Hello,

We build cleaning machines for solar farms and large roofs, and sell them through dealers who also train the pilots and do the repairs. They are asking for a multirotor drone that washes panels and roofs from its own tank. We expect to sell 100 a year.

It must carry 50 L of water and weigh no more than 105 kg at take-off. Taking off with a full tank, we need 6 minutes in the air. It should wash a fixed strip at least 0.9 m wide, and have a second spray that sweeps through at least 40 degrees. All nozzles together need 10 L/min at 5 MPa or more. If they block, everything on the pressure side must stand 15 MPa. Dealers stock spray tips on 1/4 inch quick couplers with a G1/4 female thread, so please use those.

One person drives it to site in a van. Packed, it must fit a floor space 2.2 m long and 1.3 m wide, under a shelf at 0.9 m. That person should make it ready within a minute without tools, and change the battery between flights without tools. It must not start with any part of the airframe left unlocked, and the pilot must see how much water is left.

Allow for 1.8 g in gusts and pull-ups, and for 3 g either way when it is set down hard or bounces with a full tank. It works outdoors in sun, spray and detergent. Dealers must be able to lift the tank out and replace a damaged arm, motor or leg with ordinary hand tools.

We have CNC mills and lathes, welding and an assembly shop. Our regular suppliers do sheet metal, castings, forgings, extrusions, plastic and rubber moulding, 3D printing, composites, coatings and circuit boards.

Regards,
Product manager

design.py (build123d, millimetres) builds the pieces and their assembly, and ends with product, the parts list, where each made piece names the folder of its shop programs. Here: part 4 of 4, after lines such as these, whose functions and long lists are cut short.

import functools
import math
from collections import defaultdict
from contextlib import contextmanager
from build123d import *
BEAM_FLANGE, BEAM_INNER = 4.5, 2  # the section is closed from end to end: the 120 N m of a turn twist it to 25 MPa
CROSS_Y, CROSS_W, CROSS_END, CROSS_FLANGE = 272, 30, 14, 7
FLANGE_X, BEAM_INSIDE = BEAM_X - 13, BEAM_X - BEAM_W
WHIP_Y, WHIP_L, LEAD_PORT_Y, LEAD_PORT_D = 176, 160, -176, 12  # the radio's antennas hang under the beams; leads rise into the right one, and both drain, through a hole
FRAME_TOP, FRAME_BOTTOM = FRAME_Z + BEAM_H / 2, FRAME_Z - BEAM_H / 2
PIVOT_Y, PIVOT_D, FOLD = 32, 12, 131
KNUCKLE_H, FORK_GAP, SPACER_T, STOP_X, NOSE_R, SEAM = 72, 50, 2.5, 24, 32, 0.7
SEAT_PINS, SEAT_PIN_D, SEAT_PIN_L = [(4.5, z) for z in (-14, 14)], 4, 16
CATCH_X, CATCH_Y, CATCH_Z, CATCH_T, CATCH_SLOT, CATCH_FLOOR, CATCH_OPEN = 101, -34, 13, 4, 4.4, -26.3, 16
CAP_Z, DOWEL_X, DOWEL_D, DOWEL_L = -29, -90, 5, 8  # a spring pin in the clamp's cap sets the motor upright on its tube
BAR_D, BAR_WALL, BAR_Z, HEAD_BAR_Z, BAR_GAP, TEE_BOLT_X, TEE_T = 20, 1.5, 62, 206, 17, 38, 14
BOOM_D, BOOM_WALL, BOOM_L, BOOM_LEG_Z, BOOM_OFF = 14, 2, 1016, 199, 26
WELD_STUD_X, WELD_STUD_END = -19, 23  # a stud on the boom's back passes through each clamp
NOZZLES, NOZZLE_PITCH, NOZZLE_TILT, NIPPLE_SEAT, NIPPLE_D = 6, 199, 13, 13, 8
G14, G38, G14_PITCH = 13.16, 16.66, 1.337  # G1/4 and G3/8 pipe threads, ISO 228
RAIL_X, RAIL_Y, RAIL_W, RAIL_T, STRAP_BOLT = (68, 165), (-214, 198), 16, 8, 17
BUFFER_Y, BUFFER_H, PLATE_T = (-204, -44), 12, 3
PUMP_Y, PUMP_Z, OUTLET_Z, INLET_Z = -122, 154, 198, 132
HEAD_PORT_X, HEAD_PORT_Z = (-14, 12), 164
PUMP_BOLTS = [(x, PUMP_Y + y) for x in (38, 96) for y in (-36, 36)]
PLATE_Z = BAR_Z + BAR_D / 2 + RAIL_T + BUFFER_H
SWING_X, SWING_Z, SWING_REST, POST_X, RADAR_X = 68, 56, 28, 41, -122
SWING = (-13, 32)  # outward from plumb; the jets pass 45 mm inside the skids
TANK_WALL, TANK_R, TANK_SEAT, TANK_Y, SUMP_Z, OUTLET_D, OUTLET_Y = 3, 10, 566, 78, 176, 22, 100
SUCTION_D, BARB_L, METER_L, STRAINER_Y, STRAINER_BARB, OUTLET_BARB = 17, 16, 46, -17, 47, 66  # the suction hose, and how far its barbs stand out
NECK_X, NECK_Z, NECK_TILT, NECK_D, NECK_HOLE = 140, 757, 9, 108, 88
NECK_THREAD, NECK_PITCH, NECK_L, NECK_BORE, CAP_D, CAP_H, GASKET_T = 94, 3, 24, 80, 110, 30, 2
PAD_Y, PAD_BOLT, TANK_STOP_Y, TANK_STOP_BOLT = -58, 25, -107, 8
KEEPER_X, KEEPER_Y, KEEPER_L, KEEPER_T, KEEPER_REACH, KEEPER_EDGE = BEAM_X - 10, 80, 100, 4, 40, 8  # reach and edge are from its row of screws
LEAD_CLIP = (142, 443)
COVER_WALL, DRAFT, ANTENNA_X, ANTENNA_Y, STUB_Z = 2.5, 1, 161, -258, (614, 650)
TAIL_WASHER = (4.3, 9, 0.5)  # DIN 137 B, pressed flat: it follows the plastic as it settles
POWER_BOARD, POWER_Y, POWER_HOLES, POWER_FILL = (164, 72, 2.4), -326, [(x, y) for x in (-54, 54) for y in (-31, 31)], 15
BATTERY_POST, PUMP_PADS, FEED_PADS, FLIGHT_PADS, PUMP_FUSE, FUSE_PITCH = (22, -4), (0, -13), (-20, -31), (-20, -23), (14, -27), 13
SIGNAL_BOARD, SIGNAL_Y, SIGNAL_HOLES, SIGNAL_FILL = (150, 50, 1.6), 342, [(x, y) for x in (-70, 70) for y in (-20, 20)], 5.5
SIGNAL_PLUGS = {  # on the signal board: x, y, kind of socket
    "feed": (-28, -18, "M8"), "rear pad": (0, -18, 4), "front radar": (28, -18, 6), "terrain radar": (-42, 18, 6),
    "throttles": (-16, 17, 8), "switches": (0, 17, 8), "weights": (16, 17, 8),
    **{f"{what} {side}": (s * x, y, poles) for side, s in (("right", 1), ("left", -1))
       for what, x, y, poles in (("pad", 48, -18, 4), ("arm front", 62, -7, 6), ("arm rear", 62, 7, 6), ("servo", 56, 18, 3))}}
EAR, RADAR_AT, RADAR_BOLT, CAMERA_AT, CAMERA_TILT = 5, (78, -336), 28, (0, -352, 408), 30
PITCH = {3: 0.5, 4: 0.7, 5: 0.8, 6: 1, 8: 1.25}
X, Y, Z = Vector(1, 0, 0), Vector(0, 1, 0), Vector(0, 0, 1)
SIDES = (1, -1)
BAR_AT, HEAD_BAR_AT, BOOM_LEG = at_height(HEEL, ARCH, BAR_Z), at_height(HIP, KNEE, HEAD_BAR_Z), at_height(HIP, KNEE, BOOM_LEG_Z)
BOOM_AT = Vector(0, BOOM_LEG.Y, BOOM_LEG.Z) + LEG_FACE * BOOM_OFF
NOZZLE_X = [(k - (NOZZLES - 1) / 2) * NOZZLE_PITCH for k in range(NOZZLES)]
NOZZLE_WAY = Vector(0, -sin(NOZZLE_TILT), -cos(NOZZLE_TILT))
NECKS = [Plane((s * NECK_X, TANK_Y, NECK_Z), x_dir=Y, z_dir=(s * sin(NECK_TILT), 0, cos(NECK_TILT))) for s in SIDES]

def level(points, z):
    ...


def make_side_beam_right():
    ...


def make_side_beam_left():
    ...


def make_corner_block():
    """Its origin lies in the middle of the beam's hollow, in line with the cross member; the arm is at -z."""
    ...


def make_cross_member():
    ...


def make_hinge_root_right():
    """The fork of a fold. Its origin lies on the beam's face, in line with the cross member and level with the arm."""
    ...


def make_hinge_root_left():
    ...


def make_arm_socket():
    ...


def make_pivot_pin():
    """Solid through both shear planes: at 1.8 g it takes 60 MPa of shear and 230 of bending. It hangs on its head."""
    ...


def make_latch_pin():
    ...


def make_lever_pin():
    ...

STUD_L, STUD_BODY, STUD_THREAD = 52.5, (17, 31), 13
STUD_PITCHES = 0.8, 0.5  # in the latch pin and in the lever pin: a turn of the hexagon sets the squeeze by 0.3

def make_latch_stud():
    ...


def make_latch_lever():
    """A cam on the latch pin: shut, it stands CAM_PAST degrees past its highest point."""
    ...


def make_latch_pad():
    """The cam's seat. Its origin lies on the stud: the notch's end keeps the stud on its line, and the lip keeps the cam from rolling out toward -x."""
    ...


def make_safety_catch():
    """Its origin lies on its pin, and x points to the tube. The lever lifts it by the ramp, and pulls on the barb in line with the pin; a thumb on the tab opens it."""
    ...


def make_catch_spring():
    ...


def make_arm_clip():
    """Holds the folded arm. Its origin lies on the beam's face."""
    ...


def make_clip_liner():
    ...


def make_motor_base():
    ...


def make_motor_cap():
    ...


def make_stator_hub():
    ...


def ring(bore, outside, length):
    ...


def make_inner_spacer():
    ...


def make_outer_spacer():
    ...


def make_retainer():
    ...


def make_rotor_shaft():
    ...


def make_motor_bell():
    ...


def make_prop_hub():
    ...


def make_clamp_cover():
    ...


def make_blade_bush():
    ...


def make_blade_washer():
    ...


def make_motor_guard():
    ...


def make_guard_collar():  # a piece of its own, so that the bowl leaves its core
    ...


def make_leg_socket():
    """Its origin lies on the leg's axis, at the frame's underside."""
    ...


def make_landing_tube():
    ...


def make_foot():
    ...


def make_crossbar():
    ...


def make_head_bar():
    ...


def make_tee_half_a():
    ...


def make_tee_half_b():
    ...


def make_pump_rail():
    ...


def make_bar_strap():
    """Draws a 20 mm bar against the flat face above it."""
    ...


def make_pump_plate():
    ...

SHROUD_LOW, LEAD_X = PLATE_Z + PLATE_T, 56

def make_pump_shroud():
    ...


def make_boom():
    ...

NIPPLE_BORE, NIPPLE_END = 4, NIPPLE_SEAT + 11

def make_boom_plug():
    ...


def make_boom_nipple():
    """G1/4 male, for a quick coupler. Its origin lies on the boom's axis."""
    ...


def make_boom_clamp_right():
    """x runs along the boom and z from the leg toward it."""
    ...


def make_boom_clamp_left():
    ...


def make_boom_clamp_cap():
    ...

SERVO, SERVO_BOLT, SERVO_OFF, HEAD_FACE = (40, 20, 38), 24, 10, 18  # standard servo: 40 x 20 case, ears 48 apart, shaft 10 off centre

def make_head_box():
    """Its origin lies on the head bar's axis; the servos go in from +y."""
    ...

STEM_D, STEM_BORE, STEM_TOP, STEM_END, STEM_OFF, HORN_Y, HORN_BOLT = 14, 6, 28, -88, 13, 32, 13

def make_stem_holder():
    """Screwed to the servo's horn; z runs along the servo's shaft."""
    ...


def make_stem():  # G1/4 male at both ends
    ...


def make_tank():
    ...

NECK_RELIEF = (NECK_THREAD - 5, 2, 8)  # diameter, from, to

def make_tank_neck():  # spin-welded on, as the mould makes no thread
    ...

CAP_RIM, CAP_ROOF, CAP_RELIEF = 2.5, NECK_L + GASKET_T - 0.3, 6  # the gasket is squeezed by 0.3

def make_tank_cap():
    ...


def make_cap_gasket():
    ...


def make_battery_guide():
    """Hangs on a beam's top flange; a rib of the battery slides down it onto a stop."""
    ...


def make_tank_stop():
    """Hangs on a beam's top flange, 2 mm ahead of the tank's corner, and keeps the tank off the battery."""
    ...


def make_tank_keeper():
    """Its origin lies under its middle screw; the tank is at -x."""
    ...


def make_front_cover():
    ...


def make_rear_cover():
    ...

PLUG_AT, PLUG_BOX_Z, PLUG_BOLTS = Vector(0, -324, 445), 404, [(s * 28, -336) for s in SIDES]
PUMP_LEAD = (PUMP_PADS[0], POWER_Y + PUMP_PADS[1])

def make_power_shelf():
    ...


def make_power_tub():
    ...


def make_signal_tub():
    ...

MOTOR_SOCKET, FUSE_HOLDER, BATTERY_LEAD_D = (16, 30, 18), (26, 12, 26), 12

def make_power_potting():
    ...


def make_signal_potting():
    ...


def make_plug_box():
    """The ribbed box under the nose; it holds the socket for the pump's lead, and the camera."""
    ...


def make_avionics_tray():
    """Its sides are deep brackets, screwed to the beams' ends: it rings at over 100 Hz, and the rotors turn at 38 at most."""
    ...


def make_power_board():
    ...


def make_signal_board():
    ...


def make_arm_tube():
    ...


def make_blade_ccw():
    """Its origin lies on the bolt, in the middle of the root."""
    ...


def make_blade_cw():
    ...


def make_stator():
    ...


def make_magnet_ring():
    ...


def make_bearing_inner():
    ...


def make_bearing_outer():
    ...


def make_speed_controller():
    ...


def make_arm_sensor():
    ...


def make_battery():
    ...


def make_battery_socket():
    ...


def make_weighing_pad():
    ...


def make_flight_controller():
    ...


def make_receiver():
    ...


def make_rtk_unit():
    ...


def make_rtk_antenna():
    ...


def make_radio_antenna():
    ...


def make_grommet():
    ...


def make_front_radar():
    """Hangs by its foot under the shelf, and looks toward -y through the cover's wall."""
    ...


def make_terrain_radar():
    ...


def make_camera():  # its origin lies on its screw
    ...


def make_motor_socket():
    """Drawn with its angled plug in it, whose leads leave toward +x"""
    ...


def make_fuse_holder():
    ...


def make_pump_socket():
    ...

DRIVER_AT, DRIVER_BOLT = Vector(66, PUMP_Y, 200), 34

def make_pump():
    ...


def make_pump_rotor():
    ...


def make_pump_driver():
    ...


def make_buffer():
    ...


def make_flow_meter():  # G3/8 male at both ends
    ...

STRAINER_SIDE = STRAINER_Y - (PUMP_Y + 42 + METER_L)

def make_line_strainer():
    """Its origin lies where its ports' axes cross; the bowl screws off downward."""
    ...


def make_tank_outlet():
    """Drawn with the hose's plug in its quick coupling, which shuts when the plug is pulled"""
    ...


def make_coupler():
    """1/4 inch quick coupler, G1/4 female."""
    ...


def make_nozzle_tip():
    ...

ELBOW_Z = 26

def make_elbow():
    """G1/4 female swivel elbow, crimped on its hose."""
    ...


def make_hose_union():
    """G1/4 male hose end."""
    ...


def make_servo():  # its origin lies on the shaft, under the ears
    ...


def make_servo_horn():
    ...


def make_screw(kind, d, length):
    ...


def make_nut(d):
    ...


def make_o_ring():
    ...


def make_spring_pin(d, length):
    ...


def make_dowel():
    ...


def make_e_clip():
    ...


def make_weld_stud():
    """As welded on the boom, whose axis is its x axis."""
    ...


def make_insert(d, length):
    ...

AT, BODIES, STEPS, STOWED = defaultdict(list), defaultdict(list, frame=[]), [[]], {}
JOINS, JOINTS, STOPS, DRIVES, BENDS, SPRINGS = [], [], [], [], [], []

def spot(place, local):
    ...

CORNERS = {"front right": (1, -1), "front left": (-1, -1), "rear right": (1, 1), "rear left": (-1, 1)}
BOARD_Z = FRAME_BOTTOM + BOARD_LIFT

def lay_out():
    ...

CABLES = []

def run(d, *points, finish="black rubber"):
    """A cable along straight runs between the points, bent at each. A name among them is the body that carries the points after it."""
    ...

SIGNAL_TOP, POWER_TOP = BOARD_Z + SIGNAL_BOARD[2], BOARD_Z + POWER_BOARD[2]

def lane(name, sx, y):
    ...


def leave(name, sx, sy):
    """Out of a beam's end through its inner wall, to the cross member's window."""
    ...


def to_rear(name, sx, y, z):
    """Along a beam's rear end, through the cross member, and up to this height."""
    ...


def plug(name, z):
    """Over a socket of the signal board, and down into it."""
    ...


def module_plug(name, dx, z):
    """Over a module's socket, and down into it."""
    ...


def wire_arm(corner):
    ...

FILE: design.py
def harness():
    for corner in CORNERS:
        wire_arm(corner)
    head_y, servo_z = -HEAD_BAR_AT.Y, HEAD_BAR_Z + SWING_Z + 2 * SERVO_OFF
    for s, side, finish in zip(SIDES, ("right", "left"), ("red rubber", "black rubber")):
        x, y = s * BATTERY_POST[0], POWER_Y + BATTERY_POST[1]
        run(BATTERY_LEAD_D, (x, -CROSS_Y - 11, 558), (x, y, 558), (x, y, POWER_TOP + 12), finish=finish)
        run(3, (s * FLANGE_X, PAD_Y, FRAME_TOP), (s * FLANGE_X, PAD_Y, 533), (s * 154, PAD_Y + 24, 533), (s * 154, PAD_Y + 50, 516.5), lane("pad", s, 40), *to_rear("pad", s, 304, 522), *plug(f"pad {side}", 522))
        run(3, (s * ANTENNA_X, ANTENNA_Y, STUB_Z[1] - 58), (s * ANTENNA_X, ANTENNA_Y, 574), (s * 141, -222, 560), (s * 141, -222, 521), lane("rtk", s, -219), *to_rear("rtk", s, 308, 555),
            *module_plug("RTK unit", 5 + s * 4, 555))
        run(3, (s * FLANGE_X, WHIP_Y, FRAME_BOTTOM + BEAM_FLANGE), (s * 155, WHIP_Y - 4, 508), (s * 154, WHIP_Y, 521), lane("radio", s, 192), *to_rear("radio", s, 312, 551), *module_plug("Receiver", s * 4 - 7, 551))
        run(3, (s * SWING_X, head_y + 11, servo_z), (s * SWING_X, head_y + 32, servo_z), (s * SWING_X, head_y + 32, 330), (s * 100, 356, 460), (s * 100, 356, 522), *plug(f"servo {side}", 522))
        run(3, *module_plug("RTK unit" if s > 0 else "Receiver", -12 * s, 524)[::-1], *module_plug("Flight controller", 25 * s, 524))
        port = spot(AT["Hose elbow"][1 + (s < 0)], (0, 26, ELBOW_Z))
        run(10, (HEAD_PORT_X[s > 0], PUMP_Y + 76, HEAD_PORT_Z), (HEAD_PORT_X[s > 0], -25, HEAD_PORT_Z), (s * 32, 50, 158), (s * 32, 215, 156), (s * 40, 275, 215), f"swing {side}", port - Y * 35, port)
    for d, (x, y), name, z, end in ((5, FEED_PADS, "first", 534, plug("feed", 531)), (4, FLIGHT_PADS, "second", 528, module_plug("Flight controller", -19, 536))):
        out = leave(name, -1, -1)
        run(d, (x, POWER_Y + y, POWER_TOP), (x, POWER_Y + y, z), (-50 - d, -318, z + 4), (-50 - d, -248, z), (-104, -248 + d, out[0].Z), out[0], *to_rear(name, -1, 308, end[0].Z), *end)
    run(3, (0, CROSS_Y + 11, 556), (0, SIGNAL_Y + SIGNAL_PLUGS["rear pad"][1], 556), plug("rear pad", 0)[1])
    for k, name in enumerate(("throttles", "switches", "weights")):
        run(3, *module_plug("Flight controller", 12 * (k - 1), 524)[::-1], *plug(name, 524))
    radar, camera = Vector(*RADAR_AT, FRAME_BOTTOM - 24), Vector(CAMERA_AT) + (0, 14, 11)
    for d, start, dx, y, name, end in ((4, radar, 2.5, -140, "first", plug("front radar", 533)), (3, camera, -2.5, 100, "second", module_plug("Receiver", 4, 541))):
        port = [(FLANGE_X + dx, -205, 474), (FLANGE_X + dx, LEAD_PORT_Y, 474), (FLANGE_X + dx, LEAD_PORT_Y, 503)]
        run(d, start, (start.X, -310, start.Z), (137 + dx, -256, 461), (138 + dx, -236, 470), *port, (159.5, y, 513), lane(name, 1, y + 40), *to_rear(name, 1, 308, end[0].Z), *end)
    run(4, (RADAR_X, head_y + 26, 184), (RADAR_X, head_y + 48, 184), (RADAR_X, head_y + 48, 260), (-112, 350, 460), (-112, 350, 528), *plug("terrain radar", 528))
    run(8, (*PUMP_LEAD, BOARD_Z), (*PUMP_LEAD, PLUG_AT.Z + 7))
    x, z = LEAD_CLIP
    run(8, PLUG_AT - Y * 10, (0, -270, PLUG_AT.Z), (-x, -258, z), (-x, -130, z), (-x, -130, 335), (-105, -22, 214), (LEAD_X, -22, 211), (LEAD_X, PUMP_Y + 28, 211))
    for y in (PUMP_Y - 8, PUMP_Y, PUMP_Y + 8):
        run(4, (96, y, 215), (109.5, y, 215), (109.5, y, PUMP_Z + 47))
    run(3, (14, -68, INLET_Z), (36, -68, INLET_Z), (36, -68, 208), (48, -94, 208))
    bend = -OUTLET_BARB - 60  # the loop lets the plug be drawn
    run(SUCTION_D, (BARB_L - STRAINER_BARB, STRAINER_Y, INLET_Z), (bend, STRAINER_Y, INLET_Z), (bend, OUTLET_Y, INLET_Z), (BARB_L - OUTLET_BARB, OUTLET_Y, INLET_Z))
    elbow = BOOM_AT + Vector(0, 26, NIPPLE_SEAT + ELBOW_Z)
    run(10, elbow, elbow + Y * 14, (0, -305, OUTLET_Z), (0, -278, OUTLET_Z))
    for s, neck in zip(SIDES, NECKS):  # each cap's tether
        run(4, *[neck.from_local_coords((0, -s * r, z)) for r, z in ((11, CAP_H + 2.2), (CAP_D / 2 + 7, CAP_H + 3.5), (CAP_D / 2 + 7, 4), (NECK_D / 2, -4))])
    return CABLES


# ---- The product
BLACK, NYLON, GREY, WHITE = "#202020 anodised aluminium", "#242424 plastic", "#9a9a9a plastic", "#f0f0f0 plastic"
MOTOR = "frameless outrunner motor 130 x 25, 45 rpm/V, 66.6 V, 4300 W continuous, 9000 W peak"
PUMP = "triplex plunger pump, 11 L/min at most, unloader at 15 MPa, with brushless motor 66.6 V 1500 W, 45 rpm/V"
NOZZLE = "1/4 inch quick coupler G1/4 with fan nozzle 0.55 mm, 25 MPa"
SERVO_NAME = "sealed geared servo 12 V, 1.6 N m and 0.9 A stalled, with horn"


def male(d, start, end, pitch=None):
    return {"male": True, "d": d, "pitch": pitch or PITCH[d], "from": list(start), "to": list(end)}


def female(*thread):
    return {**male(*thread), "male": False}


def made(name, material, finish, **more):
    return {name: {"folder": name.lower().replace(" ", "_"), "material": material, "finish": finish, **more}}


def bought(name, what, material, finish, grams, threads=None):
    return {name: {"bought": what, "material": material, "finish": finish, "grams": grams, **({"threads": threads} if threads else {})}}


def copies(name, piece):
    return [place * piece for place in AT[name]]


PUMP_THREADS = [
    *[female(5, p, Vector(p) + Z * 11) for p in level(PUMP_BOLTS, PLATE_Z + PLATE_T)],
    *[female(4, DRIVER_AT + Y * s * DRIVER_BOLT, DRIVER_AT + Vector(0, s * DRIVER_BOLT, -8)) for s in SIDES],
    *[female(G14, (x, PUMP_Y + 42, HEAD_PORT_Z), (x, PUMP_Y + 31, HEAD_PORT_Z), G14_PITCH) for x in HEAD_PORT_X],
    female(G14, (0, -244, OUTLET_Z), (0, -233, OUTLET_Z), G14_PITCH), female(G38, (0, PUMP_Y + 42, INLET_Z), (0, PUMP_Y + 31, INLET_Z), G14_PITCH)]

if __name__ == "__main__":
    lay_out()
    assembly = Compound(children=[
        *copies("Side beam right", make_side_beam_right()),  # Side beam right
        *copies("Side beam left", make_side_beam_left()),  # Side beam left
        *copies("Corner block", make_corner_block()),  # Corner block
        *copies("Cross member", make_cross_member()),  # Cross member
        *copies("Hinge root right", make_hinge_root_right()),  # Hinge root right
        *copies("Hinge root left", make_hinge_root_left()),  # Hinge root left
        *copies("Arm socket", make_arm_socket()),  # Arm socket
        *copies("Pivot pin", make_pivot_pin()),  # Pivot pin
        *copies("Latch pin", make_latch_pin()),  # Latch pin
        *copies("Lever pin", make_lever_pin()),  # Lever pin
        *copies("Latch stud", make_latch_stud()),  # Latch stud
        *copies("Latch lever", make_latch_lever()),  # Latch lever
        *copies("Latch pad", make_latch_pad()),  # Latch pad
        *copies("Safety catch", make_safety_catch()),  # Safety catch
        *copies("Catch spring", make_catch_spring()),  # Catch spring
        *copies("Arm clip", make_arm_clip()),  # Arm clip
        *copies("Clip liner", make_clip_liner()),  # Clip liner
        *copies("Motor base", make_motor_base()),  # Motor base
        *copies("Motor cap", make_motor_cap()),  # Motor cap
        *copies("Stator hub", make_stator_hub()),  # Stator hub
        *copies("Inner spacer", make_inner_spacer()),  # Inner spacer
        *copies("Outer spacer", make_outer_spacer()),  # Outer spacer
        *copies("Retainer", make_retainer()),  # Retainer
        *copies("Rotor shaft", make_rotor_shaft()),  # Rotor shaft
        *copies("Motor bell", make_motor_bell()),  # Motor bell
        *copies("Prop hub", make_prop_hub()),  # Prop hub
        *copies("Clamp cover", make_clamp_cover()),  # Clamp cover
        *copies("Blade bush", make_blade_bush()),  # Blade bush
        *copies("Blade washer", make_blade_washer()),  # Blade washer
        *copies("Motor guard", make_motor_guard()),  # Motor guard
        *copies("Guard collar", make_guard_collar()),  # Guard collar
        *copies("Leg socket", make_leg_socket()),  # Leg socket
        *copies("Landing tube", make_landing_tube()),  # Landing tube
        *copies("Foot", make_foot()),  # Foot
        *copies("Crossbar", make_crossbar()),  # Crossbar
        *copies("Head bar", make_head_bar()),  # Head bar
        *copies("Tee half a", make_tee_half_a()),  # Tee half a
        *copies("Tee half b", make_tee_half_b()),  # Tee half b
        *copies("Pump rail", make_pump_rail()),  # Pump rail
        *copies("Bar strap", make_bar_strap()),  # Bar strap
        *copies("Pump plate", make_pump_plate()),  # Pump plate
        *copies("Pump shroud", make_pump_shroud()),  # Pump shroud
        *copies("Boom", make_boom()),  # Boom
        *copies("Boom plug", make_boom_plug()),  # Boom plug
        *copies("Boom nipple", make_boom_nipple()),  # Boom nipple
        *copies("Boom clamp right", make_boom_clamp_right()),  # Boom clamp right
        *copies("Boom clamp left", make_boom_clamp_left()),  # Boom clamp left
        *copies("Boom clamp cap", make_boom_clamp_cap()),  # Boom clamp cap
        *copies("Head box", make_head_box()),  # Head box
        *copies("Stem holder", make_stem_holder()),  # Stem holder
        *copies("Stem", make_stem()),  # Stem
        *copies("Tank", make_tank()),  # Tank
        *copies("Tank neck", make_tank_neck()),  # Tank neck
        *copies("Tank cap", make_tank_cap()),  # Tank cap
        *copies("Cap gasket", make_cap_gasket()),  # Cap gasket
        *copies("Battery guide", make_battery_guide()),  # Battery guide
        *copies("Tank stop", make_tank_stop()),  # Tank stop
        *copies("Tank keeper", make_tank_keeper()),  # Tank keeper
        *copies("Front cover", make_front_cover()),  # Front cover
        *copies("Rear cover", make_rear_cover()),  # Rear cover
        *copies("Plug box", make_plug_box()),  # Plug box
        *copies("Power shelf", make_power_shelf()),  # Power shelf
        *copies("Avionics tray", make_avionics_tray()),  # Avionics tray
        *copies("Power tub", make_power_tub()),  # Power tub
        *copies("Signal tub", make_signal_tub()),  # Signal tub
        *copies("Power board", make_power_board()),  # Power board
        *copies("Signal board", make_signal_board()),  # Signal board
        *copies("Power potting", make_power_potting()),  # Power potting
        *copies("Signal potting", make_signal_potting()),  # Signal potting
        *copies("Motor socket", make_motor_socket()),  # Motor socket
        *copies("Fuse holder", make_fuse_holder()),  # Fuse holder
        *copies("Arm tube", make_arm_tube()),  # Arm tube
        *copies("Blade ccw", make_blade_ccw()),  # Blade ccw
        *copies("Blade cw", make_blade_cw()),  # Blade cw
        *copies("Stator", make_stator()),  # Stator
        *copies("Magnet ring", make_magnet_ring()),  # Magnet ring
        *copies("Speed controller", make_speed_controller()),  # Speed controller
        *copies("Arm sensor", make_arm_sensor()),  # Arm sensor
        *copies("Battery", make_battery()),  # Battery
        *copies("Battery socket", make_battery_socket()),  # Battery socket
        *copies("Weighing pad", make_weighing_pad()),  # Weighing pad
        *copies("Flight controller", make_flight_controller()),  # Flight controller
        *copies("Receiver", make_receiver()),  # Receiver
        *copies("RTK unit", make_rtk_unit()),  # RTK unit
        *copies("RTK antenna", make_rtk_antenna()),  # RTK antenna
        *copies("Radio antenna", make_radio_antenna()),  # Radio antenna
        *copies("Grommet", make_grommet()),  # Grommet
        *copies("Front radar", make_front_radar()),  # Front radar
        *copies("Terrain radar", make_terrain_radar()),  # Terrain radar
        *copies("Camera", make_camera()),  # Camera
        *copies("Pump socket", make_pump_socket()),  # Pump socket
        *copies("Pump", make_pump()),  # Pump
        *copies("Pump rotor", make_pump_rotor()),  # Pump rotor
        *copies("Pump driver", make_pump_driver()),  # Pump driver
        *copies("Rubber buffer", make_buffer()),  # Rubber buffer
        *copies("Flow meter", make_flow_meter()),  # Flow meter
        *copies("Line strainer", make_line_strainer()),  # Line strainer

        *copies("Tank outlet", make_tank_outlet()),  # Tank outlet
        *copies("Coupler", make_coupler()),  # Coupler
        *copies("Nozzle tip", make_nozzle_tip()),  # Nozzle tip
        *copies("Hose elbow", make_elbow()),  # Hose elbow
        *copies("Hose union", make_hose_union()),  # Hose union
        *copies("Servo", make_servo()),  # Servo
        *copies("Servo horn", make_servo_horn()),  # Servo horn
        *copies("Spring pin", make_spring_pin(DOWEL_D, DOWEL_L)),  # Spring pin
        *copies("Spring pin 4x16", make_spring_pin(SEAT_PIN_D, SEAT_PIN_L)),  # Spring pin 4x16
        *copies("Dowel", make_dowel()),  # Dowel
        *copies("Weld stud", make_weld_stud()),  # Weld stud
        *copies("Bearing inner ring", make_bearing_inner()),  # Bearing inner ring
        *copies("Bearing outer ring", make_bearing_outer()),  # Bearing outer ring
        *copies("Fold washer", ring(13, 24, SPACER_T)),  # Fold washer
        *copies("Wave washer", ring(13, 24, 0.5)),  # Wave washer
        *copies("O-ring", make_o_ring()),  # O-ring
        *copies("E-clip", make_e_clip()),  # E-clip
        *copies("Screw M3x6", make_screw("ISO4762", 3, 6)),  # Screw M3x6
        *copies("Screw M3x8", make_screw("ISO4762", 3, 8)),  # Screw M3x8
        *copies("Screw M4x12", make_screw("ISO4762", 4, 12)),  # Screw M4x12
        *copies("Screw M4x20", make_screw("ISO4762", 4, 20)),  # Screw M4x20
        *copies("Screw M4x30", make_screw("ISO4762", 4, 30)),  # Screw M4x30
        *copies("Screw M4x35", make_screw("ISO4762", 4, 35)),  # Screw M4x35
        *copies("Screw M5x12", make_screw("ISO4762", 5, 12)),  # Screw M5x12
        *copies("Screw M5x14", make_screw("ISO4762", 5, 14)),  # Screw M5x14
        *copies("Screw M5x16", make_screw("ISO4762", 5, 16)),  # Screw M5x16
        *copies("Screw M5x20", make_screw("ISO4762", 5, 20)),  # Screw M5x20
        *copies("Screw M5x45", make_screw("ISO4762", 5, 45)),  # Screw M5x45
        *copies("Screw M6x25", make_screw("ISO4762", 6, 25)),  # Screw M6x25
        *copies("Screw M6x30", make_screw("ISO4762", 6, 30)),  # Screw M6x30
        *copies("Screw M6x50", make_screw("ISO4762", 6, 50)),  # Screw M6x50
        *copies("Screw M8x16", make_screw("ISO4762", 8, 16)),  # Screw M8x16
        *copies("Screw M8x25", make_screw("ISO4762", 8, 25)),  # Screw M8x25
        *copies("Screw M8x30", make_screw("ISO4762", 8, 30)),  # Screw M8x30
        *copies("Button screw M4x8", make_screw("ISO7380", 4, 8)),  # Button screw M4x8
        *copies("Button screw M4x10", make_screw("ISO7380", 4, 10)),  # Button screw M4x10
        *copies("Button screw M4x14", make_screw("ISO7380", 4, 14)),  # Button screw M4x14
        *copies("Button screw M5x8", make_screw("ISO7380", 5, 8)),  # Button screw M5x8
        *copies("Button screw M5x10", make_screw("ISO7380", 5, 10)),  # Button screw M5x10
        *copies("Button screw M5x14", make_screw("ISO7380", 5, 14)),  # Button screw M5x14
        *copies("Tapping screw 2.9x9.5", make_screw("TAPPING", 2.9, 9.5)),  # Tapping screw 2.9x9.5
        *copies("Spring washer M4", ring(*TAIL_WASHER)),  # Spring washer M4
        *copies("Lock nut M4", make_nut(4)),  # Lock nut M4
        *copies("Lock nut M5", make_nut(5)),  # Lock nut M5
        *copies("Insert M4x6", make_insert(4, 6)),  # Insert M4x6
        *copies("Insert M5x8", make_insert(5, 8)),  # Insert M5x8
    ])

    def flying(turns, swing):
        rotors = {f"{corner} rotor": STOWED[f"{corner} rotor"] - sx * sy * 360 * turns for corner, (sx, sy) in CORNERS.items()}
        return {"move": {**rotors, "pump": 540 * turns, "swing right": swing, "swing left": swing}, "seconds": 1.4, "steady": True}

    def stowing(seconds, *words):
        return {"move": {name: angle for name, angle in STOWED.items() if any(word in name for word in words)}, "seconds": seconds}

    def catches(angle):
        return {"move": {f"{corner} catch": angle for corner in CORNERS}, "seconds": 0.2}

    def folding(end):
        return {"move": {f"{end} {side} arm": FOLD for side in ("right", "left")}, "seconds": 0.8}

    product = {
        "name": "Washing drone, 50 L",
        "yearly": 100,
        "pieces": {
            **made("Side beam right", "aluminium 6061-T6", BLACK),
            **made("Side beam left", "aluminium 6061-T6", BLACK),
            **made("Corner block", "aluminium 6061-T6", BLACK),
            **made("Cross member", "aluminium 6061-T6", BLACK),
            **made("Hinge root right", "aluminium 7075-T6", BLACK),
            **made("Hinge root left", "aluminium 7075-T6", BLACK),
            **made("Arm socket", "aluminium 7075-T6", BLACK),
            **made("Pivot pin", "stainless steel 420", "stainless steel"),
            **made("Latch pin", "stainless steel 303", "stainless steel", threads=[female(5, (-5, 0, 0), (5, 0, 0))]),
            **made("Lever pin", "stainless steel 303", "stainless steel", threads=[female(5, (-5, 0, 0), (5, 0, 0), STUD_PITCHES[1])]),
            **made("Latch stud", "stainless steel 303", "stainless steel", threads=[male(5, (0, 0, 0), (0, 0, STUD_THREAD)), male(5, (0, 0, STUD_L), (0, 0, STUD_L - STUD_THREAD), STUD_PITCHES[1])]),
            **made("Latch lever", "aluminium 6061-T6", BLACK),
            **made("Latch pad", "stainless steel 420", "stainless steel"),
            **made("Safety catch", "stainless steel 304", "stainless steel"),
            **made("Catch spring", "stainless steel 304", "stainless steel"),
            **made("Arm clip", "PA12", NYLON),
            **made("Clip liner", "rubber EPDM", "#3c3c3c rubber"),
            **made("Motor base", "aluminium 6061-T6", BLACK),
            **made("Motor cap", "aluminium 6061-T6", BLACK),
            **made("Stator hub", "aluminium 6061-T6", BLACK),
            **made("Inner spacer", "aluminium 6061-T6", "aluminium"),
            **made("Outer spacer", "aluminium 6061-T6", "aluminium"),
            **made("Retainer", "stainless steel 303", "stainless steel"),
            **made("Rotor shaft", "stainless steel 420", "stainless steel"),
            **made("Motor bell", "aluminium 6061-T6", BLACK),
            **made("Prop hub", "aluminium 7075-T6", BLACK),
            **made("Clamp cover", "aluminium 7075-T6", BLACK),
            **made("Blade bush", "stainless steel 303", "stainless steel"),
            **made("Blade washer", "acetal (POM)", NYLON),
            **made("Motor guard", "PA6", NYLON),
            **made("Guard collar", "PA6", NYLON),
            **made("Leg socket", "aluminium 6061-T6", BLACK),
            **made("Landing tube", "aluminium 6063-T6", BLACK),
            **made("Foot", "rubber EPDM", "#3c3c3c rubber"),
            **made("Crossbar", "aluminium 6061-T6", BLACK),
            **made("Head bar", "aluminium 6061-T6", BLACK),
            **made("Tee half a", "PA12", NYLON),
            **made("Tee half b", "PA12", NYLON),
            **made("Pump rail", "aluminium 6061-T6", BLACK),
            **made("Bar strap", "PA12", NYLON),
            **made("Pump plate", "aluminium 5052-H32", BLACK),
            **made("Pump shroud", "ASA", GREY),
            **made("Boom", "stainless steel 304", "stainless steel"),
            **made("Boom plug", "stainless steel 304", "stainless steel"),
            **made("Boom nipple", "stainless steel 304", "stainless steel"),
            **made("Boom clamp right", "PA12", NYLON),
            **made("Boom clamp left", "PA12", NYLON),
            **made("Boom clamp cap", "PA12", NYLON),
            **made("Head box", "PA12", NYLON),
            **made("Stem holder", "PA12", NYLON),
            **made("Stem", "aluminium 6061-T6", BLACK),
            **made("Tank", "HDPE", WHITE),
            **made("Tank neck", "HDPE", WHITE, threads=[male(NECK_THREAD, (0, 0, NECK_L), (0, 0, NECK_RELIEF[2]), NECK_PITCH)]),
            **made("Tank cap", "HDPE", NYLON, threads=[female(NECK_THREAD, (0, 0, CAP_RIM), (0, 0, CAP_ROOF - CAP_RELIEF), NECK_PITCH)]),
            **made("Cap gasket", "rubber EPDM", "black rubber"),
            **made("Battery guide", "PA12", NYLON),
            **made("Tank stop", "PA12", NYLON),
            **made("Tank keeper", "aluminium 5052-H32", BLACK),
            **made("Front cover", "ASA", GREY),
            **made("Rear cover", "ASA", GREY),
            **made("Plug box", "PA12", NYLON),
            **made("Power shelf", "aluminium 5052-H32", BLACK),
            **made("Avionics tray", "aluminium 5052-H32", BLACK),
            **made("Power tub", "PA12", NYLON),
            **made("Signal tub", "PA12", NYLON),
            **made("Power board", "FR4", "green plastic"),
            **made("Signal board", "FR4", "green plastic"),
            **bought("Power potting", "polyurethane potting resin V0, 165 ml", "resin", "#101010 plastic", 200),
            **bought("Signal potting", "polyurethane potting resin V0, 65 ml", "resin", "#101010 plastic", 80),
            **bought("Motor socket", "keyed and latched two-pole board socket with angled plug, IP67, 100 V 150 A", "PA6", NYLON, 32),
            **bought("Fuse holder", "board fuse holder with sealing cap, IP67, and blade fuse 30 A 80 V", "PA6", NYLON, 12),
            **bought("Arm tube", "roll-wrapped carbon fibre tube 50 x 46, cut and drilled to order", "carbon fibre", "#1e1e1e plastic", 330),
            **bought("Blade ccw", "folding propeller blade 56 x 20 CCW, carbon-filled nylon", "PA6-GF30", "#5a5a5a plastic", 290),
            **bought("Blade cw", "folding propeller blade 56 x 20 CW, carbon-filled nylon", "PA6-GF30", "#5a5a5a plastic", 290),
            **bought("Stator", MOTOR, "steel", "copper", 1420),
            **bought("Magnet ring", MOTOR, "steel", "steel", 435),
            **bought("Speed controller", "potted speed controller 18S 80 V, in the phases 120 A continuous and 200 A peak, CAN and PWM", "aluminium", BLACK, 420),
            **bought("Arm sensor", "inductive proximity switch 12 V 0.1 W, flat, 3 mm on aluminium", "PBT", NYLON, 5),
            **bought("Battery", "lithium battery 18S 66.6 V 30 Ah, 300 A continuous, 600 A for 10 s, with protection, thermistor and power switch", "ABS", "#767676 plastic", 13500),
            **bought("Battery socket", "battery socket 100 V, 300 A continuous, 600 A for 10 s", "PBT", NYLON, 90),
            **bought("Weighing pad", "load cell 100 kg, 5 V", "aluminium", "aluminium", 40),
            **bought("Flight controller", "sealed flight controller 12 V 5 W, with its gyros on dampers and current-limited ports", "aluminium", BLACK, 120),
            **bought("Receiver", "sealed two-way radio for control, telemetry and video, 12 V 4 W, two antenna ports", "aluminium", BLACK, 60),
            **bought("RTK unit", "sealed dual RTK satellite receiver 12 V 2 W", "aluminium", BLACK, 70),
            **bought("RTK antenna", "helical satellite antenna 28 x 56", "ABS", NYLON, 25),
            **bought("Radio antenna", "whip antenna 2.4 GHz with M8 stud and coaxial lead", "TPU", NYLON, 18, [male(8, (0, 0, 0), (0, 0, BEAM_FLANGE))]),
            **bought("Grommet", "cable grommet 9 mm, for a 12 mm hole", "rubber", "black rubber", 0.6),
            **bought("Front radar", "sealed obstacle radar 24 GHz 12 V 2 W", "ABS", NYLON, 70),
            **bought("Terrain radar", "terrain radar 24 GHz 12 V 2 W", "ABS", NYLON, 95, [female(4, (0, s * STRAP_BOLT, 0), (0, s * STRAP_BOLT, 9)) for s in SIDES]),
            **bought("Camera", "sealed camera 12 V 2 W, 150 degree lens", "ABS", NYLON, 20, [female(3, (0, 0, 0), (0, 0, 5))]),
            **bought("Pump socket", "sealed panel socket 60 A 100 V, two poles and two signal pins", "PA6", NYLON, 15),
            **bought("Pump", PUMP, "aluminium", "brass", 2600, PUMP_THREADS),
            **bought("Pump rotor", PUMP, "steel", "#303030 paint", 520),
            **bought("Pump driver", "potted pump speed controller 80 V, 60 A in the phases, input limited to 25 A, CAN, with flow meter input", "aluminium", BLACK, 140),
            **bought("Rubber buffer", "rubber buffer 20 x 12, M5 male and female", "rubber", "black rubber", 14, [male(5, (0, 0, 0), (0, 0, -7)), female(5, (0, 0, BUFFER_H), (0, 0, BUFFER_H - 7))]),
            **bought("Flow meter", "flow meter G3/8 male with O-rings, 1 to 20 L/min, 5 V", "PA6", NYLON, 40,
                     [male(G38, (0, 0, 0), (0, 0, -10), G14_PITCH), male(G38, (0, 0, METER_L), (0, 0, METER_L + 10), G14_PITCH)]),
            **bought("Line strainer", "angle line strainer 80 mesh with screw-off bowl, G3/8 swivel nut, 12 mm barb and hose nut", "PP", NYLON, 70,
                     [female(G38, (0, -STRAINER_SIDE, 0), (0, 10.5 - STRAINER_SIDE, 0), G14_PITCH)]),
            **bought("Tank outlet", "spin-weld tank elbow with shut-off quick coupling, and its plug with 12 mm barb and hose nut", "HDPE", NYLON, 45),
            **bought("Coupler", NOZZLE, "brass", "brass", 40, [female(G14, (0, 0, 0), (0, 0, 11), G14_PITCH)]),
            **bought("Nozzle tip", NOZZLE, "stainless steel", "#c81414 plastic", 14),
            **bought("Hose elbow", "swivel hose elbow G1/4, 25 MPa", "stainless steel", "chrome", 55, [female(G14, (0, 0, 0), (0, 0, 11), G14_PITCH)]),
            **bought("Hose union", "hose end G1/4 male with bonded seal, 25 MPa", "stainless steel", "chrome", 40, [male(G14, (0, 0, 0), (0, 0, -10), G14_PITCH)]),
            **bought("Servo", SERVO_NAME, "aluminium", BLACK, 70),
            **bought("Servo horn", SERVO_NAME, "aluminium", "aluminium", 10, [female(3, (s * HORN_BOLT, 0, HORN_Y - HEAD_FACE), (s * HORN_BOLT, 0, 9.1)) for s in SIDES]),
            **bought("Spring pin", "slotted spring pin ISO 8752 5 x 8, 5.4 before it is driven", "stainless spring steel 301", "stainless steel", 1),
            **bought("Weld stud", "weld stud ISO 13918 PT M4 x 16", "stainless steel 304", "stainless steel", 2, [male(4, (0, 0, WELD_STUD_END), (0, 0, BOOM_D / 2 + 1))]),
            **bought("Spring pin 4x16", "slotted spring pin ISO 8752 4 x 16, 4.4 before it is driven", "stainless spring steel 301", "stainless steel", 1),
            **bought("Wave washer", "wave spring washer 13 x 24 x 0.5, 1.1 high when free, 290 N at 0.7", "stainless spring steel 301", "stainless steel", 1.3),
            "Bearing inner ring": {"bought": "BEARING 6003"},
            "Bearing outer ring": {"bought": "BEARING 6003"},
            "Fold washer": {"bought": "NYLON M12"},
            "Dowel": {"bought": "ISO2338 6x16", "finish": "stainless steel"},
            "O-ring": {"bought": "ORING 6x1.5", "material": "rubber NBR"},
            "E-clip": {"bought": "DIN6799 10", "finish": "stainless steel"},
            "Screw M3x6": {"bought": "ISO4762 M3x6", "finish": "stainless steel"},
            "Screw M3x8": {"bought": "ISO4762 M3x8", "finish": "stainless steel"},
            "Screw M4x12": {"bought": "ISO4762 M4x12", "finish": "stainless steel"},
            "Screw M4x20": {"bought": "ISO4762 M4x20", "finish": "stainless steel"},
            "Screw M4x30": {"bought": "ISO4762 M4x30", "finish": "stainless steel"},
            "Screw M4x35": {"bought": "ISO4762 M4x35", "finish": "stainless steel"},
            "Screw M5x12": {"bought": "ISO4762 M5x12", "finish": "stainless steel"},
            "Screw M5x14": {"bought": "ISO4762 M5x14", "finish": "stainless steel"},
            "Screw M5x16": {"bought": "ISO4762 M5x16", "finish": "stainless steel"},
            "Screw M5x20": {"bought": "ISO4762 M5x20", "finish": "stainless steel"},
            "Screw M5x45": {"bought": "ISO4762 M5x45", "finish": "stainless steel"},
            "Screw M6x25": {"bought": "ISO4762 M6x25", "finish": "stainless steel"},
            "Screw M6x30": {"bought": "ISO4762 M6x30", "finish": "stainless steel"},
            "Screw M6x50": {"bought": "ISO4762 M6x50", "finish": "stainless steel"},
            "Screw M8x16": {"bought": "ISO4762 M8x16", "finish": "stainless steel"},
            "Screw M8x25": {"bought": "ISO4762 M8x25", "finish": "stainless steel"},
            "Screw M8x30": {"bought": "ISO4762 M8x30", "finish": "stainless steel"},
            "Button screw M4x8": {"bought": "ISO7380 M4x8", "finish": "stainless steel"},
            "Button screw M4x10": {"bought": "ISO7380 M4x10", "finish": "stainless steel"},
            "Button screw M4x14": {"bought": "ISO7380 M4x14", "finish": "stainless steel"},
            "Button screw M5x8": {"bought": "ISO7380 M5x8", "finish": "stainless steel"},
            "Button screw M5x10": {"bought": "ISO7380 M5x10", "finish": "stainless steel"},
            "Button screw M5x14": {"bought": "ISO7380 M5x14", "finish": "stainless steel"},
            "Tapping screw 2.9x9.5": {"bought": "TAPPING 2.9x9.5", "finish": "stainless steel"},
            "Spring washer M4": {"bought": "DIN137 M4", "finish": "stainless steel"},
            "Lock nut M4": {"bought": "ISO10511 M4", "finish": "stainless steel"},
            "Lock nut M5": {"bought": "ISO7040 M5", "finish": "stainless steel"},
            "Insert M4x6": {"bought": "INSERT M4x6"},
            "Insert M5x8": {"bought": "INSERT M5x8"},
        },
        "bodies": BODIES,
        "joins": JOINS,
        "joints": JOINTS,
        "stops": STOPS,
        "bends": BENDS,
        "springs": SPRINGS,
        "drives": DRIVES,
        "tools": [{"on": "Tank-1", "at": [0, TANK_Y, 470], "payload_kg": 50}],
        "balances": True,  # it flies
        "carries": [{"on": ["Tank-1"], "newtons": 490}],
        # Rails. 66.6 V, 235 A in loaded hover and 560 A for seconds: battery (its own switch and protection cut every drive; there is no wired stop button) > socket >
        # two 50 mm2 leads > the power board's 600 A posts, under the resin.
        # 66.6 V, 53 A in hover, 65 A rated and 135 A peak each: 150 A socket > 10 mm2 pair through beam, fold and arm > speed controller > three 8 mm2 phase leads > stator. Sensorless, no brake.
        # 66.6 V, 21 A at work and 25 A at most, fused at 30 A: power board > pump socket > pump driver > three 4 mm2 phase leads > pump motor. The flow meter plugs into the driver.
        # 12 V for flight, 1.1 A: a fused 20 W converter, and behind a second diode the payload's converter > three-core lead with battery sense > flight controller.
        # Its current-limited ports feed the radio (two whips, camera) and the RTK unit (two antennas); a two-way serial line to each carries sticks, telemetry and corrections.
        # 12 V for the payload, 2.2 A with both servos stalled: a fused 40 W converter > four-core lead with CAN, on an M8 plug > signal board > servos, radars and arm sensors, behind resetting fuses.
        # A short there leaves the flight rail up. 5 V, 0.06 A: the signal board's regulator > three weighing pads.
        # Throttle, CAN and arm sensor: flight controller > signal board > one six-core lead in each arm. The controller does not arm until all four levers are shut.
        # Water: tank > quick coupling > 12 mm hose > strainer > flow meter > pump > three 5 mm hoses for 25 MPa > boom and both stems; eight 0.55 mm nozzles pass 11 L/min at 5.7 MPa.
        # Small plugs, cable ties and the braided sleeve that takes each arm's leads through fold and beam are left undrawn
        "cables": harness(),
        "order": STEPS[0],
        "show": [*[flying(2 * k, SWING[k % 2] - SWING_REST) for k in (1, 2, 3)], catches(CATCH_OPEN), stowing(0.6, "blade", "lever"), catches(0), stowing(0.3, "latch"), folding("rear"),
                 {"move": {f"rear {side} {what}": 0 for side in ("right", "left") for what in ("latch", "lever")}, "seconds": 0.3}, folding("front")],
        "spec": {
            "grams": 55000,
            "size": [None, None, 815],
            "volts": 66.6,
            "mates": [["Boom nipple-1", "G1/4"], ["Stem-1", "G1/4"]],
            "loads": [{"in": "Boom-1", "bar": 150}, {"in": "Stem-1", "bar": 150}, {"on": "Motor base-1", "newtons": 470, "way": [0, 0, 1]},
                      {"on": "Tank keeper-1", "newtons": 780, "way": [0, 0, 1], "at": [KEEPER_X - KEEPER_REACH, KEEPER_Y, FRAME_BOTTOM - KEEPER_T]}],  # its half of the full tank, thrown up at 3 g
            "flows": [{"of": "water", "bar": 150, "in": list(BOOM_AT + Z * NIPPLE_END), "out": list(BOOM_AT + X * x + NOZZLE_WAY * (NIPPLE_SEAT + 28)), "bore": 3} for x in NOZZLE_X],
        },
    }
